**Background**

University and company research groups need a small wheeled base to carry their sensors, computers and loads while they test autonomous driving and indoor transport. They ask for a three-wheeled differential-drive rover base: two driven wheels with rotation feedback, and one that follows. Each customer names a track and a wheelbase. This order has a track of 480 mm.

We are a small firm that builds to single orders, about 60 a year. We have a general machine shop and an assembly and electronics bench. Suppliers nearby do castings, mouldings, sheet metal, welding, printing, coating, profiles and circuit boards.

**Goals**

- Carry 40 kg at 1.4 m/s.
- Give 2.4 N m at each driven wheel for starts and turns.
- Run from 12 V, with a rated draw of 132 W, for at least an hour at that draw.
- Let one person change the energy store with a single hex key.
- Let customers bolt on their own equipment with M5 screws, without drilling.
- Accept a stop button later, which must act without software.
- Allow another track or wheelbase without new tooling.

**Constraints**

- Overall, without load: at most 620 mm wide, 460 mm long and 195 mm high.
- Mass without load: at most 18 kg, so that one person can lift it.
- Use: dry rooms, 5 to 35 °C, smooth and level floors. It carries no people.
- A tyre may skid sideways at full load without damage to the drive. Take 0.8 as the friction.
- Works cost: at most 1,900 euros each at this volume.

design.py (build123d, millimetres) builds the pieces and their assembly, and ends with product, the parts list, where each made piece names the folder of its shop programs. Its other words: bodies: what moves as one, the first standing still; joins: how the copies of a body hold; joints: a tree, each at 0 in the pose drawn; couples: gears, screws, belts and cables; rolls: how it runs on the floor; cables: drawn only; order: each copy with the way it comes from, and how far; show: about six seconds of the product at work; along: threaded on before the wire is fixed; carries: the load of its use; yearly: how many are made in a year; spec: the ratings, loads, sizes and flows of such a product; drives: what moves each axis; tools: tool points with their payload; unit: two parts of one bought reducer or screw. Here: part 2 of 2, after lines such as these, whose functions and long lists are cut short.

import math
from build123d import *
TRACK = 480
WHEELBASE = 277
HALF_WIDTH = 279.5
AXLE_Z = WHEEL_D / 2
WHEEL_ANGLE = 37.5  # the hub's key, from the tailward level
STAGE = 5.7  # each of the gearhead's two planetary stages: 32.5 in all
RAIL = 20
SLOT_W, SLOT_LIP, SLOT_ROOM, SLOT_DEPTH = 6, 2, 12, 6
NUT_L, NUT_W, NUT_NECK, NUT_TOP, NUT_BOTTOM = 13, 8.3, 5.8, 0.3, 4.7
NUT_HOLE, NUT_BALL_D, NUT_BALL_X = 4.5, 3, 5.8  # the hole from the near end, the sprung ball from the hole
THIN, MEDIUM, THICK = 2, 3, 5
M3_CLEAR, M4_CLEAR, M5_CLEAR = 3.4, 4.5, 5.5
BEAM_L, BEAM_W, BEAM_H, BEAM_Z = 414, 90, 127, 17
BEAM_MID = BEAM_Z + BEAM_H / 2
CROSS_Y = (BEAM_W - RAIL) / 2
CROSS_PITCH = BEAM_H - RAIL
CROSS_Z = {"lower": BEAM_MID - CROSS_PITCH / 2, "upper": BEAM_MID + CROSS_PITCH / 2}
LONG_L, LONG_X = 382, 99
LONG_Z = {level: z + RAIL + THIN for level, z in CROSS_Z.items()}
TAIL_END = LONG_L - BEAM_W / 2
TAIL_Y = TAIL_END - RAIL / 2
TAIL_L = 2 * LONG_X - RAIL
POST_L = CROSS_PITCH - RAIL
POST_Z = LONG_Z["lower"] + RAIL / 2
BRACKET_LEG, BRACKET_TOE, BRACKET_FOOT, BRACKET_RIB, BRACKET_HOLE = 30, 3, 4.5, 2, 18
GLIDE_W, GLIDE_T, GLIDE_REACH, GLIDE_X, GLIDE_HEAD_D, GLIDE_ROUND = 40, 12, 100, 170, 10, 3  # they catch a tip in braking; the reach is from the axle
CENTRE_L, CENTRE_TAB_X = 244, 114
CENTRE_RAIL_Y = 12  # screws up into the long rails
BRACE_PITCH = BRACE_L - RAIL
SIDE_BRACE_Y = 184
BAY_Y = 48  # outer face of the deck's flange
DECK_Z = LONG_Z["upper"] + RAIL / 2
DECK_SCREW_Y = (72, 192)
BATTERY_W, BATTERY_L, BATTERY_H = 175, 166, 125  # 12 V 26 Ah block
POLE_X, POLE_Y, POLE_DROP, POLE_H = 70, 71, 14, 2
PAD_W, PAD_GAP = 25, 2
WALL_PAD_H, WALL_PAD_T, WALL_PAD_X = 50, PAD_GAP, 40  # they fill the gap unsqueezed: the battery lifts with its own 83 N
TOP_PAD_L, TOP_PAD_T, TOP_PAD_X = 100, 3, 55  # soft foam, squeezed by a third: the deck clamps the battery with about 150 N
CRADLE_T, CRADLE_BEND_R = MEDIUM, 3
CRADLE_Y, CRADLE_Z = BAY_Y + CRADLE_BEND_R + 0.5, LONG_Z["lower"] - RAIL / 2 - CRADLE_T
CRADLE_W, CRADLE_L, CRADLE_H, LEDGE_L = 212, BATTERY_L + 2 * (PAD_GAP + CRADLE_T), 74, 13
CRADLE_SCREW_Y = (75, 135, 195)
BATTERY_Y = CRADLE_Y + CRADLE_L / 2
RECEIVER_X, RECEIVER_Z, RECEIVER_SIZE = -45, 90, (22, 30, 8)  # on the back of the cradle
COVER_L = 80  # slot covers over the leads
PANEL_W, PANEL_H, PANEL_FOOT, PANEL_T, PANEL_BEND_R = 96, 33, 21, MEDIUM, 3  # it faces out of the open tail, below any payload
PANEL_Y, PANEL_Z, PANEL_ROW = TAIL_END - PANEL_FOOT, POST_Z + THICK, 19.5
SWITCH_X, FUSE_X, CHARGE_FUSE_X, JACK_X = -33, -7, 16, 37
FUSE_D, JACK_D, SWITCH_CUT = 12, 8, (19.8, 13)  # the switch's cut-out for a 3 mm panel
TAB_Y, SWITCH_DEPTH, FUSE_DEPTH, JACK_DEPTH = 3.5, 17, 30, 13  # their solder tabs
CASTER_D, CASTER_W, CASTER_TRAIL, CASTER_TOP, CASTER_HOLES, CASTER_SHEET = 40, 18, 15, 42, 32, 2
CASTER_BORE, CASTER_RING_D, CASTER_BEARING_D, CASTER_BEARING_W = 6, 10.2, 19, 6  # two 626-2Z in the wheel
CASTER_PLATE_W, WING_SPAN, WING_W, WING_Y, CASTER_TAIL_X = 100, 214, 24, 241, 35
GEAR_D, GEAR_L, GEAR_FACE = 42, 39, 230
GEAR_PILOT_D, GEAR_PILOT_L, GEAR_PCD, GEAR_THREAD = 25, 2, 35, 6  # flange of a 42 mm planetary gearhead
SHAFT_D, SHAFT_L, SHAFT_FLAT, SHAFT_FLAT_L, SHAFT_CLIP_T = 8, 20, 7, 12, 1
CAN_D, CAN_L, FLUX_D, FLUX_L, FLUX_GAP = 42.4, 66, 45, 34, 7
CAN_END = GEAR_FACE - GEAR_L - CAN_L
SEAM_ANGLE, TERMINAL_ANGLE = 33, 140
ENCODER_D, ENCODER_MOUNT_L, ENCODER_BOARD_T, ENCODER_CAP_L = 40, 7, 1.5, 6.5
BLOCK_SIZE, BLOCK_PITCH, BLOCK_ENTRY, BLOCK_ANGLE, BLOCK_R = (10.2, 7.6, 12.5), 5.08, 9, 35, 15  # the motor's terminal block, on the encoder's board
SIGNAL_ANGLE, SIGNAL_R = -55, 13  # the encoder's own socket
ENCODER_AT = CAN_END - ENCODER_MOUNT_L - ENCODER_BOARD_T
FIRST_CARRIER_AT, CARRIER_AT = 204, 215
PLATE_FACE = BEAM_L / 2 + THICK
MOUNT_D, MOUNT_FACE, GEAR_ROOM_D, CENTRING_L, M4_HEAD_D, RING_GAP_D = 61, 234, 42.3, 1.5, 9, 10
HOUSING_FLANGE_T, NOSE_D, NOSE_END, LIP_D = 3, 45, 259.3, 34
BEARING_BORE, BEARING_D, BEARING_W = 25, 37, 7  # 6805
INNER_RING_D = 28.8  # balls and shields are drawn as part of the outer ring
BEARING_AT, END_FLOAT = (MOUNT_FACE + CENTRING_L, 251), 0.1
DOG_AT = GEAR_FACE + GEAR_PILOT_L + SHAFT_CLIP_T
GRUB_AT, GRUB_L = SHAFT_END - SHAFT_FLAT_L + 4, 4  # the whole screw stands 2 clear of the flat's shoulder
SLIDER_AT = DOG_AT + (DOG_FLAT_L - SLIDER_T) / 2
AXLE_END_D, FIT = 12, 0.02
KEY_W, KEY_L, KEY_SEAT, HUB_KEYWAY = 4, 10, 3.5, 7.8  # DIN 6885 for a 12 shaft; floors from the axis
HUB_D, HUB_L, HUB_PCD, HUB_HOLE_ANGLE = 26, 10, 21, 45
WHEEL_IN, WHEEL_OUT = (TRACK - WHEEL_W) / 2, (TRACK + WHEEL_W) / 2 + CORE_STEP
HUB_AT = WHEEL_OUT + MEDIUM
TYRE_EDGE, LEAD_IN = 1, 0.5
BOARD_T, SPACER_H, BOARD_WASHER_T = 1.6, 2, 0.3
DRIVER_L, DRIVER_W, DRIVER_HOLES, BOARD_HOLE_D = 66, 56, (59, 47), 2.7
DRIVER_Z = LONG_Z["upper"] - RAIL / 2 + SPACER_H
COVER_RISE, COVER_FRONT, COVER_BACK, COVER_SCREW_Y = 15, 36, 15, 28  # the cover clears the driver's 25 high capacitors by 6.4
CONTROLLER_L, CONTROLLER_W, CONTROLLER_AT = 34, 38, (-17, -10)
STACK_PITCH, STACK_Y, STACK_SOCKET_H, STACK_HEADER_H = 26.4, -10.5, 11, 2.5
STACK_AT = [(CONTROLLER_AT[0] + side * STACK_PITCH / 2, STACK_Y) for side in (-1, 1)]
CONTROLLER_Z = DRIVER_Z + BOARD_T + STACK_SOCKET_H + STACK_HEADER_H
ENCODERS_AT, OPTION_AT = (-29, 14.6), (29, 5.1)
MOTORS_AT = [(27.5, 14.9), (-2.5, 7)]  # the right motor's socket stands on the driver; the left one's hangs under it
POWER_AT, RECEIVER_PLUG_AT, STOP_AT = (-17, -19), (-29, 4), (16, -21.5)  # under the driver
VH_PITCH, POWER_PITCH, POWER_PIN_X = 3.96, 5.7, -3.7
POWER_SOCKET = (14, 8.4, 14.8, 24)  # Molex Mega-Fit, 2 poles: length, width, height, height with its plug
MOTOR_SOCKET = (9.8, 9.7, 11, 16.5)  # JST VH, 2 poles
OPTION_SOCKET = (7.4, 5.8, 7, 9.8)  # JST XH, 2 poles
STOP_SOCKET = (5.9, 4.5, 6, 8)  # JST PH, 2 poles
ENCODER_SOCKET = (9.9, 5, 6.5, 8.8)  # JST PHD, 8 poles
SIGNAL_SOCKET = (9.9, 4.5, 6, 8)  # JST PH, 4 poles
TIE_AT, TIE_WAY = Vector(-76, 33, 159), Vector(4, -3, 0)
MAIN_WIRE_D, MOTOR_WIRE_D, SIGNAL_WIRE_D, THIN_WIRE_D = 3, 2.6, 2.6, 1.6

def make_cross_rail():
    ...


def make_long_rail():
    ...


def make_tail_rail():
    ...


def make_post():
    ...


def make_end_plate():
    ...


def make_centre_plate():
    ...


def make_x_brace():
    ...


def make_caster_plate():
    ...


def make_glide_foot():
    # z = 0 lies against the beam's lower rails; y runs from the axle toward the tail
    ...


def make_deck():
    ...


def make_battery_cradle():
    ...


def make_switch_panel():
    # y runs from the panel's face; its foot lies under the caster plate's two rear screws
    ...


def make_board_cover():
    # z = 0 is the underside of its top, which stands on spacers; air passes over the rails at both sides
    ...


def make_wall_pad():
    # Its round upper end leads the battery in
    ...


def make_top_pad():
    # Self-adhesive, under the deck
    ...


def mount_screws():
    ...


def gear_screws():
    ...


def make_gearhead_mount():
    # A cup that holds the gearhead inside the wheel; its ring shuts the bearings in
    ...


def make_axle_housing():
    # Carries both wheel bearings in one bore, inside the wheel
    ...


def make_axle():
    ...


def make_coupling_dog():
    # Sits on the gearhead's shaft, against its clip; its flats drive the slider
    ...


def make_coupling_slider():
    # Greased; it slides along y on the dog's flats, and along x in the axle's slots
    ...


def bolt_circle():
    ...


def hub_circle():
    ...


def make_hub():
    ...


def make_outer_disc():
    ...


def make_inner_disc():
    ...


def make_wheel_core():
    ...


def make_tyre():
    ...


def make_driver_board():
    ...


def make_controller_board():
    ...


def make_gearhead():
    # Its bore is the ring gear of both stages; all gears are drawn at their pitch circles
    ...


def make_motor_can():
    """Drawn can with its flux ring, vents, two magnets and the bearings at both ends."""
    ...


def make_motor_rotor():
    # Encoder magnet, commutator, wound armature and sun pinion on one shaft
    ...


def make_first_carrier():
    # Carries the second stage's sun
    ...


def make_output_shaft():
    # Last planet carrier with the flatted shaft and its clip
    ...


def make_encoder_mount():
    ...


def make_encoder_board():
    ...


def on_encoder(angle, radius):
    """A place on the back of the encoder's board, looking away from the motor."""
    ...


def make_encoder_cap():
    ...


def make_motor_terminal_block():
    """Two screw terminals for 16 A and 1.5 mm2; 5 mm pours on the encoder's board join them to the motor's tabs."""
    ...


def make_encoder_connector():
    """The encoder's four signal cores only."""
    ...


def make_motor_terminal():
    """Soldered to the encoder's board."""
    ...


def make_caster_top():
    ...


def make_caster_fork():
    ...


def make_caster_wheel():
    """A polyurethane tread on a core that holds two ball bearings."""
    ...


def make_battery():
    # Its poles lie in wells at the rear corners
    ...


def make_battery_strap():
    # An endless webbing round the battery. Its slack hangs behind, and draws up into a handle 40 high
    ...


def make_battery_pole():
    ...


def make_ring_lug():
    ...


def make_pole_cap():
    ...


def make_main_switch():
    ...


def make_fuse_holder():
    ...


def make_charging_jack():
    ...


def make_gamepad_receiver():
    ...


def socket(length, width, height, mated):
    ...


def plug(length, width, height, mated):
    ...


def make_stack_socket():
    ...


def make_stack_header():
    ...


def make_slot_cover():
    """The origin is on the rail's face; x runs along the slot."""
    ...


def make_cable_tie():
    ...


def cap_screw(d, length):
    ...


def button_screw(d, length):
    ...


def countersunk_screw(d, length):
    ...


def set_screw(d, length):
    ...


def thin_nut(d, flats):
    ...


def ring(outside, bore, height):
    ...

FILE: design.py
def make_slot_nut():
    """The origin is on the rail's face; x runs along the slot. The sprung ball bears on the slot's floor, so the nut stays where it is put."""
    with BuildPart() as part:
        for width, top in ((NUT_NECK, NUT_TOP), (NUT_W, SLOT_LIP)):
            with Locations((-NUT_HOLE, 0, -top)):
                Box(NUT_L, width, NUT_BOTTOM - top, align=(Align.MIN, Align.CENTER, Align.MAX))
        Hole(5 / 2)
        with Locations((NUT_BALL_X, 0, NUT_BALL_D / 2 - SLOT_DEPTH)):
            Sphere(NUT_BALL_D / 2)
    return part.part


def make_corner_bracket():
    leg, toe, foot = BRACKET_LEG, BRACKET_TOE, BRACKET_FOOT
    with BuildPart() as part:
        with BuildSketch():
            Polygon((0, 0), (leg, 0), (leg, toe), (toe, leg), (0, leg), align=None)
        extrude(amount=RAIL / 2, both=True)
        with Locations((foot, foot)):
            Box(leg, leg, RAIL - 2 * BRACKET_RIB, align=(Align.MIN, Align.MIN, Align.CENTER), mode=Mode.SUBTRACT)
        with Locations(Plane((BRACKET_HOLE, foot, 0), z_dir=(0, 1, 0)), Plane((foot, BRACKET_HOLE, 0), z_dir=(1, 0, 0))):
            Hole(M5_CLEAR / 2, foot)
    return part.part


def make_key():
    with BuildPart() as part:
        with BuildSketch(Plane.YZ):
            SlotOverall(KEY_L, KEY_W, rotation=90)
        extrude(amount=KEY_W)
    return part.part


# ================================================================ where the copies sit
X, Y, Z = Vector(1, 0, 0), Vector(0, 1, 0), Vector(0, 0, 1)
SIDES = {"right": 1, "left": -1}
LEVELS = {"lower": 1, "upper": -1}  # the way toward the other level


def seat(at, out, along):
    """A place whose z points out and whose x points along."""
    return Plane(Vector(at), x_dir=along, z_dir=out).location


def station(s):
    return Pos(0, 0, s)


def beyond(places, distance):
    return [place * station(distance) for place in places]


# The right drive's frame has x toward the tail and z outward; the left drive is the same unit turned half round.
DRIVE = {name: seat((0, 0, AXLE_Z), s * X, s * Y) for name, s in SIDES.items()}
WHEEL = {name: place * Rot(0, 0, WHEEL_ANGLE) for name, place in DRIVE.items()}

BRACKETS = {}
for level, inward in LEVELS.items():
    BRACKETS[f"{level} flat"] = [seat((s * TAIL_L / 2, TAIL_END - RAIL, LONG_Z[level]), s * Z, -s * X) for s in SIDES.values()]
    BRACKETS[f"{level} upright"] = [seat((s * TAIL_L / 2, TAIL_Y, LONG_Z[level] + inward * RAIL / 2), s * inward * Y, -s * X) for s in SIDES.values()]

# Each slot fixing: the thickness that it clamps, and its places on the rails' faces.
FIXINGS = {}
for level in LEVELS:
    top = CROSS_Z[level] + RAIL / 2
    FIXINGS[f"{level} tabs"] = THIN, [seat((s * CENTRE_TAB_X, y, top), Z, X) for y in (-CROSS_Y, CROSS_Y) for s in SIDES.values()]
    FIXINGS[f"{level} centre"] = THIN, [seat((s * LONG_X, y, top + THIN), -Z, Y) for s in SIDES.values() for y in (-CENTRE_RAIL_Y, CENTRE_RAIL_Y)]
    FIXINGS[f"{level} front brace"] = MEDIUM, [seat((s * BRACE_PITCH / 2, -BEAM_W / 2, CROSS_Z[level]), -Y, X) for s in SIDES.values()]
    for name, s in SIDES.items():
        FIXINGS[f"{level} {name} brace"] = MEDIUM, [seat((s * (LONG_X + RAIL / 2), SIDE_BRACE_Y + e * BRACE_PITCH / 2, LONG_Z[level]), s * X, Y) for e in (-1, 1)]
FIXINGS["deck"] = THIN, [seat((s * LONG_X, y, DECK_Z), Z, Y) for s in SIDES.values() for y in DECK_SCREW_Y]
FIXINGS["cradle"] = CRADLE_T, [seat((s * LONG_X, y, CRADLE_Z + CRADLE_T), -Z, Y) for s in SIDES.values() for y in CRADLE_SCREW_Y]
FIXINGS["caster wings"] = THICK, [seat((s * LONG_X, WING_Y, POST_Z), Z, Y) for s in SIDES.values()]
FIXINGS["caster tail"] = THICK + PANEL_T, [seat((s * CASTER_TAIL_X, TAIL_Y, POST_Z), Z, X) for s in SIDES.values()]
FIXINGS["cover"] = COVER_RISE + THICK, [seat((s * LONG_X, y, DECK_Z), Z, Y) for s in SIDES.values() for y in (-COVER_SCREW_Y, COVER_SCREW_Y)]
FIXINGS["lower feet"] = THICK, [seat((s * GLIDE_X, y, BEAM_Z), -Z, X) for s in SIDES.values() for y in (-CROSS_Y, CROSS_Y)]
for name, places in BRACKETS.items():
    FIXINGS[f"{name} on tail rail"] = BRACKET_FOOT, [place * seat((BRACKET_HOLE, 0, 0), Y, X) for place in places]
    FIXINGS[f"{name} on side"] = BRACKET_FOOT, [place * seat((0, BRACKET_HOLE, 0), X, Y) for place in places]
# Each screw is the longest that stays off the slot's floor: through the 2 mm sheet and the switch panel it takes 3.7 of the steel nut's 4.4, the others all of it.
SLOT_SCREW = {THIN: "Screw M5x6", MEDIUM: "Screw M5x8", BRACKET_FOOT: "Screw M5x10", THICK: "Screw M5x10", THICK + PANEL_T: "Screw M5x12", COVER_RISE + THICK: "Screw M5x25"}

# For each piece that has many copies: its places, by what they do.
SEATS = {"Corner bracket": BRACKETS, "Slot nut": {name: places for name, (grip, places) in FIXINGS.items()}}
for name, (grip, places) in FIXINGS.items():
    SEATS.setdefault(SLOT_SCREW[grip], {})[name] = beyond(places, grip)
SEATS["Cross rail"] = {level: [seat((-BEAM_L / 2, y, z), X, Y) for y in (-CROSS_Y, CROSS_Y)] for level, z in CROSS_Z.items()}
SEATS["Long rail"] = {level: [seat((s * LONG_X, -BEAM_W / 2, z), Y, X) for s in SIDES.values()] for level, z in LONG_Z.items()}


def per_side(frames, *places):
    return {name: [frame * place for place in places] for name, frame in frames.items()}


def radial(radius, s, angle=0):
    return Rot(0, 0, angle) * seat((radius, 0, s), X, Y)


HUB_MID = HUB_AT + HUB_L / 2
SEATS.update({
    "End screw": per_side(DRIVE, *[Pos(0, BEAM_MID - AXLE_Z, PLATE_FACE) * p for p in GridLocations(2 * CROSS_Y, CROSS_PITCH, 2, 2)]),
    "Housing screw": per_side(DRIVE, *beyond(mount_screws(), MOUNT_FACE + HOUSING_FLANGE_T)),
    "Gearhead screw": per_side(DRIVE, *beyond(gear_screws(), MOUNT_FACE - 0.02)),
    "Motor terminal": per_side(DRIVE, *beyond(PolarLocations(ENCODER_D / 2, 2, TERMINAL_ANGLE), CAN_END)),
    "Bearing outer ring": per_side(DRIVE, *map(station, BEARING_AT)),
    "Bearing inner ring": per_side(WHEEL, *map(station, BEARING_AT)),
    "Axle set screw": per_side(WHEEL, radial(SHAFT_FLAT - SHAFT_D / 2 + GRUB_L, GRUB_AT), radial((SHAFT_D - FIT) / 2 + GRUB_L, GRUB_AT, 90)),
    "Wheel bolt": per_side(WHEEL, *beyond(bolt_circle(), HUB_AT)),
    "Wheel nut": per_side(WHEEL, *[p * Rot(180, 0, 30) for p in beyond(bolt_circle(), WHEEL_IN - MEDIUM)]),
    "Hub screw": per_side(WHEEL, *[p * Rot(180, 0, 0) for p in beyond(hub_circle(), WHEEL_OUT)]),
})


def everywhere(piece):
    return [place for places in SEATS[piece].values() for place in places]


def named(piece, *roles):
    """The names of a piece's copies in these roles, or of all."""
    all_roles = [role for role, places in SEATS[piece].items() for _ in places]
    return [f"{piece}-{n}" for n, role in enumerate(all_roles, 1) if role in roles or not roles]


BRACES = [seat((0, -BEAM_W / 2, BEAM_MID), -Y, X)] + [seat((s * (LONG_X + RAIL / 2), SIDE_BRACE_Y, POST_Z + POST_L / 2), s * X, Y) for s in SIDES.values()]
CASTER = Pos(0, WHEELBASE, POST_Z)
CASTER_AXLE = (0, WHEELBASE + CASTER_TRAIL, CASTER_D / 2)
CASTER_BEARINGS = beyond([seat(CASTER_AXLE, s * X, Y) for s in SIDES.values()], CASTER_W / 2 - CASTER_BEARING_W)
BATTERY_SEAT = Pos(0, BATTERY_Y, CRADLE_Z + CRADLE_T)
BATTERY_TOP = CRADLE_Z + CRADLE_T + BATTERY_H
POLE_TOP = BATTERY_TOP - POLE_DROP + POLE_H
PLUS, MINUS = [Pos(s * POLE_X, BATTERY_Y + POLE_Y, POLE_TOP) for s in SIDES.values()]
# To the fuse, the driver and the jack: all three lead out behind the bay, so that they lay back clear of the battery's way.
LUGS = [PLUS * Rot(0, 0, 90), MINUS * Rot(0, 0, 105), MINUS * Pos(0, 0, 1) * Rot(0, 0, 55)]
WALL_PADS = [seat((x, BATTERY_Y + e * (BATTERY_L / 2 + PAD_GAP), CRADLE_Z + CRADLE_H / 2), -e * Y, Z) for e in (-1, 1) for x in (-WALL_PAD_X, WALL_PAD_X)]
RECEIVER = seat((RECEIVER_X, CRADLE_Y + CRADLE_L, RECEIVER_Z), Y, X)
SWITCH, FUSE, CHARGE_FUSE, JACK = [seat((x, PANEL_Y, PANEL_Z + PANEL_ROW), Y, Z) for x in (SWITCH_X, FUSE_X, CHARGE_FUSE_X, JACK_X)]
BEHIND_PANEL = station(-PANEL_T) * Rot(180, 0, 0)
COVERS = [seat((RAIL / 2 - LONG_X, BATTERY_Y + e * COVER_L / 2, LONG_Z["upper"]), X, Y) for e in (-1, 1)] + [seat((-LONG_X, BATTERY_Y, POST_Z), Z, Y)]
BLOCKS = [place * on_encoder(BLOCK_ANGLE, BLOCK_R) for place in beyond(DRIVE.values(), ENCODER_AT)]
CONNECTORS = [place * on_encoder(SIGNAL_ANGLE, SIGNAL_R) for place in beyond(DRIVE.values(), ENCODER_AT)]
TIE = seat(TIE_AT, TIE_WAY, Z)
BOARD_SCREWS = beyond(GridLocations(*DRIVER_HOLES, 2, 2), DRIVER_Z)
ENCODERS, OPTION, RIGHT_PLUG = [Pos(*at, DRIVER_Z + BOARD_T) * Rot(0, 0, 90) for at in (ENCODERS_AT, OPTION_AT, MOTORS_AT[0])]
POWER, STOP, LEFT_PLUG = [Pos(*at, DRIVER_Z) * Rot(180, 0, 0) for at in (POWER_AT, STOP_AT, MOTORS_AT[1])]
MOTOR_PLUGS = [RIGHT_PLUG, LEFT_PLUG]
RECEIVER_PLUG = Pos(*RECEIVER_PLUG_AT, DRIVER_Z) * Rot(180, 0, 90)
STACK = [Pos(*at, CONTROLLER_Z - STACK_HEADER_H) for at in STACK_AT]


def each(places, piece):
    return [place * piece for place in places]


if __name__ == "__main__":
    drives, wheels = list(DRIVE.values()), list(WHEEL.values())
    assembly = Compound(children=[
        *each(everywhere("Long rail"), make_long_rail()),  # Long rail
        *each(everywhere("Cross rail"), make_cross_rail()),  # Cross rail
        *each([seat((-TAIL_L / 2, TAIL_Y, z), X, Y) for z in LONG_Z.values()], make_tail_rail()),  # Tail rail
        *each([Pos(s * LONG_X, TAIL_Y, POST_Z) for s in SIDES.values()], make_post()),  # Post
        *each(everywhere("Corner bracket"), make_corner_bracket()),  # Corner bracket
        *each([station(z + RAIL / 2) for z in CROSS_Z.values()], make_centre_plate()),  # Centre plate
        *each(BRACES, make_x_brace()),  # X brace
        *each(beyond(drives, BEAM_L / 2), make_end_plate()),  # End plate
        Pos(0, BAY_Y, DECK_Z) * make_deck(),  # Deck-1
        Pos(0, CRADLE_Y, CRADLE_Z) * make_battery_cradle(),  # Battery cradle-1
        CASTER * make_caster_plate(),  # Caster plate-1
        Pos(0, PANEL_Y, PANEL_Z) * make_switch_panel(),  # Switch panel-1
        *each([Pos(s * GLIDE_X, 0, BEAM_Z) for s in SIDES.values()], make_glide_foot()),  # Glide foot
        station(DECK_Z + COVER_RISE) * make_board_cover(),  # Board cover-1
        *each(FIXINGS["cover"][1], ring(10, M5_CLEAR, COVER_RISE)),  # Cover spacer
        *each(everywhere("Slot nut"), make_slot_nut()),  # Slot nut
        *each(everywhere("Screw M5x6"), cap_screw(5, 6)),  # Screw M5x6
        *each(everywhere("Screw M5x8"), cap_screw(5, 8)),  # Screw M5x8
        *each(everywhere("Screw M5x10"), cap_screw(5, 10)),  # Screw M5x10
        *each(everywhere("Screw M5x12"), cap_screw(5, 12)),  # Screw M5x12
        *each(everywhere("Screw M5x25"), cap_screw(5, 25)),  # Screw M5x25
        *each(everywhere("End screw"), cap_screw(5, 16)),  # End screw

        *each(drives, make_gearhead()),  # Gearhead
        *each(drives, make_motor_can()),  # Motor can
        *each(drives, make_motor_rotor()),  # Motor rotor
        *each(drives, make_first_carrier()),  # First carrier
        *each(wheels, make_output_shaft()),  # Output shaft
        *each(beyond(drives, CAN_END - ENCODER_MOUNT_L), make_encoder_mount()),  # Encoder mount
        *each(beyond(drives, ENCODER_AT), make_encoder_board()),  # Encoder board
        *each(beyond(drives, ENCODER_AT), make_encoder_cap()),  # Encoder cap
        *each(CONNECTORS, make_encoder_connector()),  # Encoder connector
        *each(CONNECTORS, plug(*SIGNAL_SOCKET)),  # Encoder lead plug
        *each(BLOCKS, make_motor_terminal_block()),  # Motor terminal block
        *each(everywhere("Motor terminal"), make_motor_terminal()),  # Motor terminal
        *each(drives, make_gearhead_mount()),  # Gearhead mount
        *each(drives, make_axle_housing()),  # Axle housing
        *each(everywhere("Gearhead screw"), countersunk_screw(4, 8)),  # Gearhead screw
        *each(everywhere("Housing screw"), cap_screw(4, 30)),  # Housing screw
        *each(everywhere("Bearing outer ring"), ring(BEARING_D, INNER_RING_D + 0.2, BEARING_W)),  # Bearing outer ring
        *each(everywhere("Bearing inner ring"), ring(INNER_RING_D, BEARING_BORE, BEARING_W)),  # Bearing inner ring
        *each(beyond(wheels, DOG_AT), make_coupling_dog()),  # Coupling dog
        *each(beyond(wheels, SLIDER_AT), make_coupling_slider()),  # Coupling slider
        *each(wheels, make_axle()),  # Axle
        *each(everywhere("Axle set screw"), set_screw(4, GRUB_L)),  # Axle set screw
        *each([place * Pos(KEY_SEAT, 0, HUB_MID + LEAD_IN) for place in wheels], make_key()),  # Key

        *each(beyond(wheels, HUB_AT), make_hub()),  # Hub
        *each([place * radial(KEY_SEAT + KEY_W + 10, HUB_MID) for place in wheels], cap_screw(4, 10)),  # Key screw
        *each([place * radial((AXLE_END_D - FIT) / 2 + 6, HUB_MID, 90) for place in wheels], set_screw(4, 6)),  # Hub set screw
        *each(everywhere("Hub screw"), button_screw(3, 10)),  # Hub screw
        *each(beyond(wheels, WHEEL_OUT), make_outer_disc()),  # Outer disc
        *each(beyond(wheels, WHEEL_IN), make_wheel_core()),  # Wheel core
        *each(beyond(wheels, WHEEL_IN), make_tyre()),  # Tyre
        *each(beyond(wheels, WHEEL_IN - MEDIUM), make_inner_disc()),  # Inner disc
        *each(everywhere("Wheel bolt"), cap_screw(5, 45)),  # Wheel bolt
        *each(everywhere("Wheel nut"), thin_nut(5, 8)),  # Wheel nut

        CASTER * make_caster_top(),  # Caster top-1
        CASTER * make_caster_fork(),  # Caster fork-1
        seat(CASTER_AXLE, X, Y) * make_caster_wheel(),  # Caster wheel-1
        *each(CASTER_BEARINGS, ring(CASTER_BEARING_D, CASTER_RING_D + 0.2, CASTER_BEARING_W)),  # Caster bearing outer ring
        *each(CASTER_BEARINGS, ring(CASTER_RING_D, CASTER_BORE, CASTER_BEARING_W + 0.3)),  # Caster bearing inner ring
        *each([CASTER * p * station(-CASTER_SHEET) * Rot(180, 0, 0) for p in GridLocations(CASTER_HOLES, CASTER_HOLES, 2, 2)], button_screw(4, 6)),  # Caster screw

        BATTERY_SEAT * make_battery(),  # Battery-1
        BATTERY_SEAT * make_battery_strap(),  # Battery strap-1
        *each([PLUS, MINUS], make_battery_pole()),  # Battery pole
        *each(LUGS, make_ring_lug()),  # Ring lug
        *each(beyond(LUGS[::2], 1), cap_screw(5, 8)),  # Pole screw
        PLUS * station(1) * make_pole_cap(),  # Pole cap-1
        *each(WALL_PADS, make_wall_pad()),  # Wall pad
        *each([Pos(s * TOP_PAD_X, BATTERY_Y, DECK_Z - TOP_PAD_T) for s in SIDES.values()], make_top_pad()),  # Top pad
        SWITCH * make_main_switch(),  # Main switch-1
        FUSE * make_fuse_holder(),  # Fuse holder-1
        CHARGE_FUSE * make_fuse_holder(),  # Charge fuse holder-1
        *each([FUSE * BEHIND_PANEL, CHARGE_FUSE * BEHIND_PANEL], thin_nut(FUSE_D, 18)),  # Fuse holder nut
        JACK * make_charging_jack(),  # Charging jack-1
        JACK * BEHIND_PANEL * thin_nut(JACK_D, 13),  # Jack nut-1
        RECEIVER * make_gamepad_receiver(),  # Gamepad receiver-1

        station(DRIVER_Z) * make_driver_board(),  # Driver board-1
        *each(beyond(BOARD_SCREWS, -SPACER_H), ring(5, 2.2, SPACER_H)),  # Board spacer
        *each(beyond(BOARD_SCREWS, BOARD_T), ring(5, 2.2, BOARD_WASHER_T)),  # Board washer
        *each(beyond(BOARD_SCREWS, BOARD_T + BOARD_WASHER_T), cap_screw(2, 6)),  # Board screw
        Pos(*CONTROLLER_AT, CONTROLLER_Z) * make_controller_board(),  # Controller board-1
        *each(STACK, make_stack_socket()),  # Stack socket
        *each(STACK, make_stack_header()),  # Stack header
        POWER * socket(*POWER_SOCKET),  # Power socket-1
        POWER * plug(*POWER_SOCKET),  # Power plug-1
        *each(MOTOR_PLUGS, socket(*MOTOR_SOCKET)),  # Motor socket
        *each(MOTOR_PLUGS, plug(*MOTOR_SOCKET)),  # Motor plug
        ENCODERS * socket(*ENCODER_SOCKET),  # Encoder socket-1
        ENCODERS * plug(*ENCODER_SOCKET),  # Encoder plug-1
        RECEIVER_PLUG * socket(*SIGNAL_SOCKET),  # Receiver socket-1
        RECEIVER_PLUG * plug(*SIGNAL_SOCKET),  # Receiver plug-1
        STOP * socket(*STOP_SOCKET),  # Stop socket-1
        STOP * plug(*STOP_SOCKET),  # Stop plug-1
        OPTION * socket(*OPTION_SOCKET),  # Option socket-1
        TIE * make_cable_tie(),  # Cable tie-1
        *each(COVERS, make_slot_cover()),  # Slot cover
    ])


# ================================================================ the product
def made(folder, material, finish):
    return {"folder": folder, "material": material, "finish": finish}


def bought(name, finish, material, grams, **more):
    return {"bought": name, "finish": finish, "material": material, "grams": grams, **more}


def screw(name):
    return {"bought": name, "finish": "blackened steel"}


def thread(d, pitch, start, end, male=False):
    return {"male": male, "d": d, "pitch": pitch, "from": list(start), "to": list(end)}


GEARMOTOR = "planetary gearbox motor 42 mm, 12 V 40 W, 32.5:1, with two-channel open-collector Hall encoder and 16 A screw terminals"
SWIVEL_CASTER = "swivel plate caster, 40 mm polyurethane wheel on two shielded ball bearings, 59 high, 50 kg"
BATTERY = "sealed lead-acid battery 12 V 26 Ah, M5 terminals"
FUSE_THREAD = [thread(FUSE_D, 1, (0, 0, 0), (0, 0, -10), male=True)]
PROFILE = "aluminium 6063-T6", "anodised aluminium"
SHEET, PLATE = ("aluminium 5052-H32", "aluminium"), ("aluminium 6061-T6", "aluminium")

PIECES = {
    "Long rail": made("long_rail", *PROFILE),
    "Cross rail": made("cross_rail", *PROFILE),
    "Tail rail": made("tail_rail", *PROFILE),
    "Post": made("post", *PROFILE),
    "Centre plate": made("centre_plate", *SHEET),
    "X brace": made("x_brace", *SHEET),
    "End plate": made("end_plate", *PLATE),
    "Deck": made("deck", *SHEET),
    "Battery cradle": made("battery_cradle", *SHEET),
    "Caster plate": made("caster_plate", *PLATE),
    "Switch panel": made("switch_panel", *SHEET),
    "Glide foot": made("glide_foot", "PA6", "black plastic"),
    "Board cover": made("board_cover", "ABS", "black plastic"),
    "Gearhead mount": made("gearhead_mount", *PLATE),
    "Coupling dog": made("coupling_dog", "free-cutting steel 11SMnPb30", "blackened steel"),
    "Coupling slider": made("coupling_slider", "phosphor bronze", "bronze"),
    "Axle housing": made("axle_housing", *PLATE),
    "Axle": made("axle", "steel C45", "blackened steel"),  # quenched and tempered
    "Hub": made("hub", "free-cutting steel 11SMnPb30", "blackened steel"),
    "Outer disc": made("outer_disc", *PLATE),
    "Inner disc": made("inner_disc", *SHEET),
    "Wheel core": made("wheel_core", "phenolic laminate", "#2a2420 plastic"),
    "Tyre": made("tyre", "rubber NR", "black rubber"),
    "Wall pad": made("wall_pad", "foam", "black rubber"),
    "Top pad": made("top_pad", "foam", "black rubber"),
    "Driver board": made("driver_board", "FR4", "green plastic"),
    "Controller board": made("controller_board", "FR4", "black plastic"),

    "Corner bracket": bought("die-cast corner bracket 30 x 30 x 20 for slot 6 profile", "aluminium", "aluminium A380", 14),
    "Slot nut": bought("self-holding slot nut M5 with sprung ball, for slot 6 profile", "zinc steel", "steel", 2.6, threads=[thread(5, 0.8, (0, 0, -NUT_TOP), (0, 0, -NUT_BOTTOM))]),
    "Screw M5x6": screw("ISO4762 M5x6"),
    "Screw M5x8": screw("ISO4762 M5x8"),
    "Screw M5x10": screw("ISO4762 M5x10"),
    "Screw M5x12": screw("ISO4762 M5x12"),
    "Screw M5x25": screw("ISO4762 M5x25"),
    "End screw": screw("ISO4762 M5x16"),
    "Gearhead screw": screw("ISO10642 M4x8"),
    "Housing screw": screw("ISO4762 M4x30"),
    "Key screw": screw("ISO4762 M4x10"),
    "Axle set screw": screw("ISO4026 M4x4"),
    "Hub set screw": screw("ISO4026 M4x6"),
    "Hub screw": screw("ISO7380 M3x10"),
    "Caster screw": screw("ISO7380 M4x6"),
    "Wheel bolt": screw("ISO4762 M5x45"),
    "Wheel nut": screw("ISO4035 M5"),
    "Board screw": screw("ISO4762 M2x6"),
    "Board washer": screw("ISO7089 M2"),
    "Pole screw": {"bought": "ISO4762 M5x8"},
    "Fuse holder nut": {"bought": "ISO4035 M12x1"},
    "Jack nut": {"bought": "ISO4035 M8x1"},
    "Bearing outer ring": {"bought": "BEARING 6805"},
    "Bearing inner ring": {"bought": "BEARING 6805"},
    "Key": bought("parallel key DIN 6885 A 4 x 4 x 10", "steel", "steel C45", 1.2),

    "Gearhead": bought(GEARMOTOR, "steel", "steel", 180,
                       threads=[thread(4, 0.7, p.position + Z * GEAR_FACE, p.position + Z * (GEAR_FACE - GEAR_THREAD)) for p in gear_screws()]),
    "Motor can": bought(GEARMOTOR, "zinc steel", "steel", 220),
    "Motor rotor": bought(GEARMOTOR, "copper", "steel", 130),
    "First carrier": bought(GEARMOTOR, "steel", "steel", 30),
    "Output shaft": bought(GEARMOTOR, "steel", "steel", 65),
    "Encoder mount": bought(GEARMOTOR, "black plastic", "PA6", 3),
    "Encoder board": bought(GEARMOTOR, "#1f6b45 plastic", "FR4", 4),
    "Encoder cap": bought(GEARMOTOR, "black plastic", "PA6", 3),
    "Encoder connector": bought(GEARMOTOR, "#f1eee2 plastic", "PA6", 0.3),
    "Motor terminal block": bought(GEARMOTOR, "#3f9160 plastic", "PA6", 2.5),
    "Motor terminal": bought(GEARMOTOR, "brass", "brass", 0.13),
    "Caster top": bought(SWIVEL_CASTER, "zinc steel", "steel", 45),
    "Caster fork": bought(SWIVEL_CASTER, "zinc steel", "steel", 45),
    "Caster wheel": bought(SWIVEL_CASTER, "dark grey plastic", "TPU", 20),
    "Caster bearing outer ring": bought(SWIVEL_CASTER, "steel", "steel", 6),
    "Caster bearing inner ring": bought(SWIVEL_CASTER, "steel", "steel", 2.5),

    "Battery": bought(BATTERY, "#26272a plastic", "ABS", 8500),
    "Battery pole": bought(BATTERY, "brass", "brass", 8, threads=[thread(5, 0.8, (0, 0, 0), (0, 0, -9))]),
    "Battery strap": bought("endless polyester webbing strap 25 x 1, 1 kN", "black fabric", "fabric", 12, flexible=True),
    "Ring lug": bought("crimp ring terminal M5, 2 mm2", "zinc steel", "copper", 1),
    "Pole cap": bought("insulating cap for an M5 socket head", "#c8202c plastic", "TPE", 0.5),
    "Main switch": bought("rocker switch 16 A 12 V DC, snap-in, 21 x 15", "black plastic", "PA6", 5),
    "Fuse holder": bought("panel fuse holder M12, 16 A, with ceramic fuse 5 x 20, slow 16 A", "black plastic", "PA6", 9, threads=FUSE_THREAD),
    "Charge fuse holder": bought("panel fuse holder M12, 16 A, with ceramic fuse 5 x 20, slow 3.15 A", "black plastic", "PA6", 9, threads=FUSE_THREAD),
    "Charging jack": {"bought": "JACK 5.5x2.1"},
    "Gamepad receiver": bought("2.4 GHz gamepad receiver module 3.3 V, serial, with lead", "black plastic", "ABS", 8),
    "Board spacer": bought("nylon spacer 5 x 2.2 x 2", "black plastic", "PA6", 0.05),
    "Cover spacer": bought("nylon spacer 10 x 5.5 x 15", "black plastic", "PA6", 0.9),
    "Stack socket": bought("pin socket 2 x 7, pitch 2.54, 11 high", "black plastic", "PBT-GF30", 1.3),
    "Stack header": bought("pin header 2 x 7, pitch 2.54", "black plastic", "PBT-GF30", 0.8),
    "Power socket": bought("Molex Mega-Fit 76829-0102 header, 2 poles, 23 A", "black plastic", "PA6", 3),
    "Power plug": bought("Molex Mega-Fit latching plug, 2 poles, 23 A, crimp contacts for 2 mm2", "black plastic", "PA6", 3),
    "Motor socket": bought("JST B2P-VH-FB-B shrouded header, 10 A", "#f1eee2 plastic", "PA6", 1),
    "Motor plug": bought("JST VHR-2N plug, 10 A", "#f1eee2 plastic", "PA6", 1),
    "Encoder socket": bought("JST B8B-PHDSS header", "#f1eee2 plastic", "PA6", 0.4),
    "Encoder plug": bought("JST PHDR-08VS plug", "#f1eee2 plastic", "PA6", 0.4),
    "Receiver socket": bought("JST B4B-PH-K header", "#f1eee2 plastic", "PA6", 0.3),
    "Receiver plug": bought("JST PHR-4 plug", "#f1eee2 plastic", "PA6", 0.3),
    "Encoder lead plug": bought("JST PHR-4 plug", "#f1eee2 plastic", "PA6", 0.3),
    "Stop socket": bought("JST B2B-PH-K header", "#f1eee2 plastic", "PA6", 0.2),
    "Stop plug": bought("JST PHR-2 plug", "#f1eee2 plastic", "PA6", 0.2),
    "Option socket": bought("JST B2B-XH-A header", "#f1eee2 plastic", "PA6", 0.3),
    "Slot cover": bought("snap-in cover strip for slot 6, cut 80 long", "light grey plastic", "PP", 0.6, flexible=True),
    "Cable tie": bought("cable tie 3 mm, cut short", "white plastic", "PA6", 0.1),
}
NUMBER = {"right": 1, "left": 2}


def on(side, *pieces):
    """The copies of these pieces in one side's drive."""
    return [name for piece in pieces for name in (named(piece, side) if piece in SEATS else [f"{piece}-{NUMBER[side]}"])]


def four(piece):
    return [f"{piece}-{n}" for n in range(1, 5)]


def put(copies, way, travel):
    return {"put": [copies] if isinstance(copies, str) else copies, "from": [round(v, 3) for v in way], "travel": travel}


def nuts(*fixings):
    return named("Slot nut", *fixings)


def screws(*fixings):
    """Steps that drive the screws of these fixings, each along its own axis."""
    steps = {}
    for fixing in fixings:
        grip, places = FIXINGS[fixing]
        for name, place in zip(named(SLOT_SCREW[grip], fixing), places):
            steps.setdefault(tuple(round(v) for v in Plane(place).z_dir), []).append(name)
    return [put(names, way, 20) for way, names in steps.items()]


def level_steps(level, long_nuts, tail_nuts):
    """Long rails, centre plate, cross rails and tail rail of one level."""
    n, up = list(LEVELS).index(level) + 1, LEVELS[level] * Z
    return [
        {"put": named("Long rail", level)},
        put(nuts(f"{level} centre", f"{level} right brace", f"{level} left brace", f"{level} flat on side", *long_nuts), Y, LONG_L),
        put(f"Centre plate-{n}", -Z, 20),
        *screws(f"{level} centre"),
        put(named("Cross rail", level), -Z, 30),
        put(nuts(f"{level} tabs", f"{level} front brace", f"{level} feet"), X, BEAM_L),
        *screws(f"{level} tabs"),
        {"group": f"{level} tail rail", "steps": [{"put": [f"Tail rail-{n}"]}, put(nuts(f"{level} flat on tail rail", f"{level} upright on tail rail", *tail_nuts), X, TAIL_L)]},
        put(f"@{level} tail rail", Y, 40),
        put(named("Corner bracket", f"{level} flat"), up, 30),
        *screws(f"{level} flat on tail rail", f"{level} flat on side"),
    ]


def drive_steps(side):
    out, wheel = SIDES[side] * X, Plane(WHEEL[side])
    (inner_a, inner_b), (outer_a, outer_b) = on(side, "Bearing inner ring"), on(side, "Bearing outer ring")
    motor = on(side, "Gearhead", "Motor can", "Motor rotor", "First carrier", "Output shaft", "Encoder mount", "Encoder board", "Encoder cap",
               "Encoder connector", "Motor terminal block", "Motor terminal")
    return [
        {"group": f"{side} drive", "steps": [
            {"put": on(side, "Gearhead mount")},
            put(motor, -out, 55),
            put(on(side, "Gearhead screw"), out, 30),
            put(on(side, "Coupling slider"), out, 30),
            put(on(side, "Coupling dog"), out, 30),
            *[put(name, way, 15) for name, way in zip(on(side, "Axle set screw"), (wheel.x_dir, wheel.y_dir))],
            {"group": f"{side} bearing unit", "steps": [
                {"put": on(side, "Axle housing")},
                {"group": f"{side} axle", "steps": [{"put": on(side, "Axle")}, put([inner_a, outer_a], -out, 15), put([inner_b, outer_b], out, 40)]},
                put(f"@{side} axle", -out, 50),
            ]},
            put(f"@{side} bearing unit", out, 30),
            put(on(side, "End plate"), -out, 120),
            put(on(side, "Housing screw"), out, 40),
            put(on(side, "Encoder lead plug"), -out, 15),
        ]},
        put(f"@{side} drive", out, 125),
        put(on(side, "End screw"), out, 25),
    ]


def wheel_steps(side):
    out, wheel = SIDES[side] * X, Plane(WHEEL[side])
    return [
        put(on(side, "Key"), wheel.x_dir, 15),
        {"group": f"{side} wheel", "steps": [
            {"put": on(side, "Outer disc")},
            put(on(side, "Hub"), out, 20),
            put(on(side, "Hub screw"), -out, 20),
            {"group": f"{side} tyre", "steps": [{"put": on(side, "Wheel core")}, put(on(side, "Tyre"), out, 35)]},
            put(f"@{side} tyre", -out, 20),
            put(on(side, "Inner disc"), -out, 20),
            put(on(side, "Wheel bolt"), out, 50),
            put(on(side, "Wheel nut"), -out, 15),
        ]},
        put(f"@{side} wheel", out, 65),
        put(on(side, "Key screw"), wheel.x_dir, 15),
        put(on(side, "Hub set screw"), wheel.y_dir, 15),
    ]


CASTER_RINGS = {which: [f"Caster bearing {which} ring-{n}" for n in (1, 2)] for which in ("outer", "inner")}

ORDER = [
    *level_steps("lower", ["cradle", "caster wings"], ["caster tail"]),
    {"put": ["Battery cradle-1"], "path": [[0, 0, -10], [0, LEDGE_L, 0], [0, 0, -90]]},
    *screws("cradle"),
    put(["Glide foot-1", "Glide foot-2"], -Z, 30),
    *screws("lower feet"),
    put("Caster plate-1", Y, 120),
    # The panel is wired on the bench, and comes with its harness: three ring lugs and the power plug.
    {"group": "panel", "steps": [
        {"put": ["Switch panel-1"]},
        put(["Main switch-1", "Fuse holder-1", "Charge fuse holder-1", "Charging jack-1"], Y, 40),
        put(["Fuse holder nut-1", "Fuse holder nut-2", "Jack nut-1"], -Y, 32),
    ]},
    put("@panel", Z, 30),
    *screws("caster wings", "caster tail"),
    put(["Caster top-1", "Caster fork-1", "Caster wheel-1", *CASTER_RINGS["outer"], *CASTER_RINGS["inner"]], -Z, 40),
    put(four("Caster screw"), -Z, 20),

    put(["Post-1", "Post-2"], Z, 20),
    put(nuts("lower upright on side", "upper upright on side"), Z, POST_L),
    put(named("Corner bracket", "lower upright"), Z, 40),
    *screws("lower upright on tail rail", "lower upright on side"),
    put(["Wall pad-1", "Wall pad-2", "Gamepad receiver-1"], Y, 20),
    put(["Wall pad-3", "Wall pad-4"], -Y, 20),
    {"group": "upper frame", "steps": [
        *level_steps("upper", ["deck", "cover"], []),
        put(named("Corner bracket", "upper upright"), -Z, 40),
        *screws("upper upright on tail rail"),
    ]},
    put("@upper frame", Z, 60),
    # These two face the other post: they go in sideways, and take an L-shaped key.
    *[{"put": [name], "path": [[-25 * s, 0, 0], [0, 0, -25], [0, 40, 0]]} for name, s in zip(named("Screw M5x10", "upper upright on side"), SIDES.values())],
    *drive_steps("right"),
    *drive_steps("left"),
    put(four("Board spacer"), Z, 20),
    {"group": "driver", "steps": [
        {"put": ["Driver board-1"]},
        put(["Stack socket-1", "Stack socket-2", "Motor socket-1", "Option socket-1", "Encoder socket-1"], Z, 15),
        put(["Power socket-1", "Motor socket-2", "Receiver socket-1", "Stop socket-1"], -Z, 15),
        put("Stop plug-1", -Z, 15),
    ]},
    put("@driver", Z, 40),
    put(four("Board washer"), Z, 30),
    put(four("Board screw"), Z, 30),
    put(["Power plug-1", "Motor plug-2", "Receiver plug-1"], -Z, 20),
    put(["Motor plug-1", "Encoder plug-1"], Z, 20),
    {"group": "controller", "steps": [{"put": ["Controller board-1"]}, put(["Stack header-1", "Stack header-2"], -Z, 15)]},
    put("@controller", Z, 20),
    put("X brace-1", -Y, 20),
    put("X brace-2", X, 20),
    put("X brace-3", -X, 20),
    *screws(*[f"{level} {face} brace" for face in ("front", *SIDES) for level in LEVELS]),
    *wheel_steps("right"),
    *wheel_steps("left"),
    # The leads are laid in the slots before their covers go on.
    put("Slot cover-1", X, 10),
    put("Slot cover-2", X, 10),
    put("Slot cover-3", Z, 10),
    {"put": ["Cable tie-1"], "in_place": "tied"},
    put(four("Cover spacer"), Z, 20),
    put("Board cover-1", Z, 60),
    put(named("Screw M5x25"), Z, 40),
    {"group": "battery", "steps": [{"put": ["Battery-1", "Battery pole-1", "Battery pole-2"]}, {"put": ["Battery strap-1"], "in_place": "tied"}]},
    put("@battery", Z, 140),
    put(["Ring lug-1", "Ring lug-2"], Z, 25),
    put("Ring lug-3", Z, 25),
    put(["Pole screw-1", "Pole screw-2"], Z, 25),
    put("Pole cap-1", Z, 20),
    {"group": "lid", "steps": [{"put": ["Deck-1"]}, put(["Top pad-1", "Top pad-2"], -Z, 15)]},
    put("@lid", Z, 70),
    *screws("deck"),
]

JOINS = [
    # The pads and the receiver are self-adhesive.
    *[[f"Top pad-{n}", "Deck-1", "glue"] for n in (1, 2)],
    *[[name, "Battery cradle-1", "glue"] for name in four("Wall pad")],
    ["Gamepad receiver-1", "Battery cradle-1", "glue"],
    ["Battery strap-1", "Battery-1", "tie"],
    ["Main switch-1", "Switch panel-1", "snap"],
    *[[f"Slot cover-{n}", named("Long rail", level)[1], "snap"] for n, level in enumerate(("upper", "upper", "lower"), 1)],
    ["Option socket-1", "Driver board-1", "solder"],
    ["Pole cap-1", "Pole screw-1", "press"],
]
for kind, n in (("Power", 1), ("Motor", 1), ("Motor", 2), ("Encoder", 1), ("Receiver", 1), ("Stop", 1)):
    JOINS += [[f"{kind} socket-{n}", "Driver board-1", "solder"], [f"{kind} plug-{n}", f"{kind} socket-{n}", "press"]]
for n in (1, 2):
    JOINS += [[f"Stack socket-{n}", "Driver board-1", "solder"], [f"Stack header-{n}", "Controller board-1", "solder"], [f"Stack header-{n}", f"Stack socket-{n}", "press"]]
for side in SIDES:
    JOINS += [[*on(side, "Tyre", "Wheel core"), "overmould"], [*on(side, "Encoder lead plug", "Encoder connector"), "press"]]
    JOINS += [[name, *on(side, "Axle"), "press"] for name in on(side, "Bearing inner ring")]


def wire(d, colour, start, leave, way, end, arrive):
    """A lead from one terminal to another; between them it runs smoothly through the points of its way."""
    points = [Vector(p) for p in (start, *way, end)]
    legs = [b - a for a, b in zip(points, points[1:])]
    headings = [Vector(leave), *[a / a.length ** 2 * b.length + b / b.length ** 2 * a.length for a, b in zip(legs, legs[1:])], Vector(arrive)]
    return {"d": d, "finish": f"{colour} plastic", "through": [["frame", [round(v, 2) for v in p], [round(v, 3) for v in h.normalized()]] for p, h in zip(points, headings)]}


def tip(place, x=0, y=0, z=0):
    return (place * Pos(x, y, z)).position


def lug_end(n):
    return tip(LUGS[n], 14.5, 0, 2.5), Plane(LUGS[n]).x_dir


def motor_lead(side, colour, plug_pole, leave, way, block_pole):
    """From a pole of the motor's plug on the driver into a pole of its terminal block."""
    motor_plug, block = MOTOR_PLUGS[NUMBER[side] - 1], BLOCKS[NUMBER[side] - 1]
    end, inward = tip(block, block_pole * BLOCK_PITCH / 2, -BLOCK_SIZE[1] / 2, BLOCK_ENTRY), Plane(block).y_dir
    return wire(MOTOR_WIRE_D, colour, tip(motor_plug, plug_pole * VH_PITCH / 2, 0, MOTOR_SOCKET[3]), leave, [*way, end - 14 * inward - 5 * SIDES[side] * X], end, inward)


def twisted(middle, across, degrees, steps=12):
    """The ways of two leads that twist about a middle line; the first one sets out on the side that `across` points to."""
    line, ways = Spline(*middle), ([], [])
    for n in range(1, steps + 1):
        at, heading = line @ (n / steps), line % (n / steps)
        across = heading.cross(across).cross(heading).normalized().rotate(Axis((0, 0, 0), heading), degrees / steps)
        for way, side in zip(ways, (1, -1)):
            way.append(at + side * PAIR_R * across)
    return ways


RED, BLACK = "#c8202c", "black"
PAIR_R = MAIN_WIRE_D / 2 + 0.05
SWITCH_OUT, SWITCH_IN = [tip(SWITCH, 0, y, -SWITCH_DEPTH) for y in (-TAB_Y, TAB_Y)]
FUSE_OUT, FUSE_IN = [tip(FUSE, 0, y, -FUSE_DEPTH) for y in (-TAB_Y, TAB_Y)]
CHARGE_IN, CHARGE_OUT = [tip(CHARGE_FUSE, 0, y, -FUSE_DEPTH) for y in (-TAB_Y, TAB_Y)]
JACK_PLUS, JACK_MINUS = [tip(JACK, 0, y, -JACK_DEPTH) for y in (-2, 2)]
POWER_PLUS, POWER_MINUS = [tip(POWER, POWER_PIN_X + n * POWER_PITCH, 0, POWER_SOCKET[3]) for n in (0, 1)]
LEAD_DEPTH = 4.2  # of a lead's middle in a rail's slot, under its cover
RED_SLOT, BLACK_SLOT = [[(RAIL / 2 - LONG_X - LEAD_DEPTH, y, LONG_Z["upper"] + z) for y in (220, 208, 72, 59)] for z in (-PAIR_R, PAIR_R)]
RECEIVER_SLOT = [(-LONG_X, y, POST_Z - LEAD_DEPTH) for y in (185, 170, 80, 68)]
RED_TWIST, BLACK_TWIST = twisted([TIE_AT, (-63, 20, 159), (-50, 4, 156), (-46, -7, 146), (-45, -16, 127)], Z, -670)

# Supply rails
#   12 V, 11 A rated, 16 A at the limits: battery plus > fuse 16 A > main switch > driver J1, 23 A; battery minus > driver J1; 2 mm2.
#     The main switch, at the open tail, cuts both drives. Charging, 2 A: jack > fuse 3.15 A > main fuse > battery, whatever the switch does.
#     Should braking lift the rail to 15.8 V with the switch open, a comparator lets both bridges go; a surge clamp takes the rest.
#   5 V, 1 A: the driver's converter > controller, current amplifiers, stop gates, both encoders, option socket J11.
#   3.3 V, 1 A: the controller's regulator > radio module, USB bridge, gamepad receiver, stop loop, the encoders' pull-ups.
# Right motor: bridge Q1 to Q4, J2; left motor: bridge Q5 to Q8, J3; 1.25 mm2 pairs from 10 A plugs to the motors' 16 A screw terminals.
#   5.5 A rated; the controller holds the lasting current to 5.2 A.
#   Comparators on a shunt in each motor's lead hold it to 8 A, driving, stalled or braking, without the controller.
# Encoders: four cores each to J6, counted by the controller. Receiver: four cores to J7.
# Stop loop, J10: shut to run. Open or unplugged, it brakes both motors through gates that the controller can't override.
# The battery's leads hang in loops behind its bay, so that their lugs lay back while it is changed
CABLES = [
    wire(MAIN_WIRE_D, RED, *lug_end(0), [(70, 233.5, 150.5), (69.5, 238, 141), (66, 240, 114), (54, 244, 89), (30, 251, 78), (6, 260, 79), (-3, 275, 83)], FUSE_IN, Y),
    wire(MAIN_WIRE_D, RED, FUSE_OUT, -Y, [(-12.5, 278, 82), (-21, 274, 80), (-29.5, 279, 80.5), (-31.5, 286.5, 82.5)], SWITCH_IN, Y),
    wire(MAIN_WIRE_D, RED, SWITCH_OUT, -Y, [(-41, 278, 84), (-58, 256, 88), (-82, 243, 106), (-85.5, 243, 132), (-85.5, 241, 146), (-86.8, 233, 153.5), *RED_SLOT,
         (-91.5, 47, 154.5), (-86, 38, 158), tip(TIE, PAIR_R), *RED_TWIST, (-41, -20.5, 116), (-32.5, -21, 112), (-24, -20, 115.5)], POWER_PLUS, Z),
    wire(MAIN_WIRE_D, BLACK, *lug_end(1), [(-74, 230.5, 152), (-68.5, 237.5, 140), (-61.5, 237.5, 131), (-62, 242, 119), (-72, 248, 116), (-81, 251, 124), (-84, 250, 137),
         (-85, 245, 149), (-86.5, 237, 156), (-90.5, 228, 157.5), *BLACK_SLOT, (-89.5, 49.5, 157.5), (-83, 41, 156.5), tip(TIE, -PAIR_R),
         *BLACK_TWIST, (-40.5, -16.5, 115), (-29, -16.5, 110), (-19, -17.5, 114)], POWER_MINUS, Z),
    wire(MAIN_WIRE_D, RED, FUSE_OUT, (0, -1, 0.6), [(-7, 279, 87.5), (1, 276, 89.5), (9, 279, 87.5)], CHARGE_IN, (0, 1, -0.6)),
    wire(THIN_WIRE_D, RED, CHARGE_OUT, -Y, [(21.5, 280.5, 83.5), (27.5, 278, 83.5), (33, 281, 83.5), (35, 288, 83.5)], JACK_PLUS, Y),
    # The jack's return is of the motors' 1.25 mm2 wire, which its ring lug crimps
    wire(MOTOR_WIRE_D, BLACK, *lug_end(2), [(-56, 231, 152), (-52, 237, 140), (-42, 245, 116), (-5, 253, 101), (28, 264, 93), (38.5, 286, 85)], JACK_MINUS, Y),
    wire(SIGNAL_WIRE_D, BLACK, tip(RECEIVER, -RECEIVER_SIZE[0] / 2, 0, RECEIVER_SIZE[2] / 2), -X, [(-78, 234, 87), (-94, 228, 78), (-99, 214, 64), (-99, 200, 56.5),
         *RECEIVER_SLOT, (-98.5, 50, 59), (-86, 28, 76), (-62, 4, 94), (-36, 2, 118)], tip(RECEIVER_PLUG, z=SIGNAL_SOCKET[3]), Z),
    # The encoders' cables pass the end of the transistors' rows, clear of their live tabs, before they turn behind them.
    wire(SIGNAL_WIRE_D, BLACK, tip(ENCODERS, 0, -1.3, ENCODER_SOCKET[3]), (-0.2, 1, 1), [(-28.5, 24, 162.5), (-21, 31, 163.5), (-8, 31.5, 163.5), (18, 30, 161), (36, 27.5, 154), (44, 22, 143),
         (50, 18, 118), (70, 12, 92)], tip(CONNECTORS[0], z=SIGNAL_SOCKET[3]), X),
    wire(SIGNAL_WIRE_D, BLACK, tip(ENCODERS, 0, 1.4, ENCODER_SOCKET[3]), (-0.2, 1, 1), [(-31.5, 25, 161.5), (-22.5, 34, 161.5), (-8, 34.5, 161.5), (18, 33, 158.5), (33, 30.5, 152.5), (39.5, 23, 143),
         (37, 21, 116), (15, 16, 98), (-50, -2, 91), (-88, -9.5, 84.5)], tip(CONNECTORS[1], z=SIGNAL_SOCKET[3]), -X),
    wire(1, BLACK, tip(STOP, -1, 0, STOP_SOCKET[3]), -Z, [tip(STOP, x, 0, STOP_SOCKET[3] + z) for x, z in ((-4.5, 9), (-3.5, 14), (0, 16), (3.5, 14), (4.5, 9))],
         tip(STOP, 1, 0, STOP_SOCKET[3]), Z),
    # The right motor's pair arches over the driver's edge and drops through the window; the left one's sets out under the driver
    motor_lead("right", RED, -1, (1, 0, 1), [(34, 13, 168.7), (41, 13, 165.5), (44, 12.5, 158.5), (43, 12, 146.5), (42.5, 9, 130), (55, -4, 110.5), (82, -15, 108)], 1),
    motor_lead("right", BLACK, 1, (1, 0, 1), [(34, 17, 168.7), (41, 17, 165.5), (44, 16.5, 158.5), (44, 16, 146.5), (46, 11, 130), (58, -4, 115), (82, -20, 110)], -1),
    motor_lead("left", RED, 1, -Z, [(-5, 6, 118), (-21, 7, 106), (-52, 10, 98), (-82, 19, 105)], 1),
    motor_lead("left", BLACK, -1, -Z, [(-7.5, 9.5, 118), (-23, 11, 106), (-54, 14, 98), (-84, 23, 103.5)], -1),
]

PEAK_TORQUE = 2.4  # N m at a wheel
TURNING = ("Output shaft", "Coupling dog", "Coupling slider", "Axle", "Bearing inner ring", "Axle set screw", "Key", "Hub", "Key screw", "Hub set screw", "Hub screw",
           "Outer disc", "Wheel core", "Tyre", "Inner disc", "Wheel bolt", "Wheel nut")

product = {
    "name": "Aluminium-frame differential-drive rover base, three wheels, track 480",
    "yearly": 60,
    "pieces": PIECES,
    "bodies": {
        "frame": ["Long rail-1"],
        **{f"{side} wheel": on(side, *TURNING) for side in SIDES},
        **{f"{side} rotor": on(side, "Motor rotor") for side in SIDES},
        **{f"{side} carrier": on(side, "First carrier") for side in SIDES},
        "caster fork": ["Caster fork-1", *CASTER_RINGS["inner"]],
        "caster wheel": ["Caster wheel-1", *CASTER_RINGS["outer"]],
    },
    "joins": JOINS,
    "joints": [
        *[{"name": f"{side} {body}", "type": "hinge", "on": "frame", "moves": f"{side} {body}", "at": [s * x, 0, AXLE_Z], "axis": [1, 0, 0]}
          for body, x in (("wheel", TRACK / 2), ("carrier", FIRST_CARRIER_AT), ("rotor", CAN_END + CAN_L / 2)) for side, s in SIDES.items()],
        {"name": "caster swivel", "type": "hinge", "on": "frame", "moves": "caster fork", "at": [0, WHEELBASE, POST_Z - 8], "axis": [0, 0, 1]},
        {"name": "caster wheel", "type": "hinge", "on": "caster fork", "moves": "caster wheel", "at": list(CASTER_AXLE), "axis": [1, 0, 0]},
    ],
    "couples": [
        *[{"follows": f"{side} carrier", "drive": f"{side} wheel", "ratio": STAGE, "between": on(side, "First carrier", "Output shaft"), "unit": True} for side in SIDES],
        *[{"follows": f"{side} rotor", "drive": f"{side} carrier", "ratio": STAGE, "between": on(side, "Motor rotor", "First carrier"), "unit": True} for side in SIDES],
    ],
    # 0.07 N m at 5.5 A and 0.108 N m at the 8 A limit, times 32.5 at 70%; 175 rpm is 1.4 m/s. With no brake, it is for level floors.
    "drives": [{"joint": f"{side} wheel", "by": on(side, "Motor can", "Motor rotor"), "rated": 1.5, "peak": PEAK_TORQUE, "speed": 1050, "brake": False} for side in SIDES],
    # The payload lies on the deck, or is bolted to the upper rails' slots. What reaches over the boards' cover stands on 30 mm spacers.
    "tools": [{"on": "Deck-1", "at": [0, BATTERY_Y, DECK_Z + THIN], "payload_kg": 40}],
    "rolls": {"along": [0, -1, 0], "wheels": [["right wheel", "Tyre-1"], ["left wheel", "Tyre-2"], ["caster wheel", "Caster wheel-1"]]},
    "carries": [{"on": ["Deck-1"], "newtons": 400}],
    "cables": CABLES,
    "order": ORDER,
    "show": [
        {"move": {"roll": 600}, "seconds": 1.8},
        {"move": {"caster swivel": 180}, "seconds": 0.5},
        {"move": {"roll": -200}, "seconds": 2.2},
        {"move": {"caster swivel": 360}, "seconds": 0.5},
        {"move": {"roll": 0}, "seconds": 1},
    ],
    "spec": {
        "size": [2 * HALF_WIDTH, TAIL_END + GLIDE_REACH, DECK_Z + COVER_RISE + THICK + 5],  # 168 at the deck; the boards' cover and its screw heads stand above that
        "grams": 16600,
        "volts": 12,
        "watts": 132,  # drawn at 11 A; the motors give 2 x 40
        "loads": [{"joint": f"{side} wheel", "newton_metres": PEAK_TORQUE} for side in SIDES],
    },
}
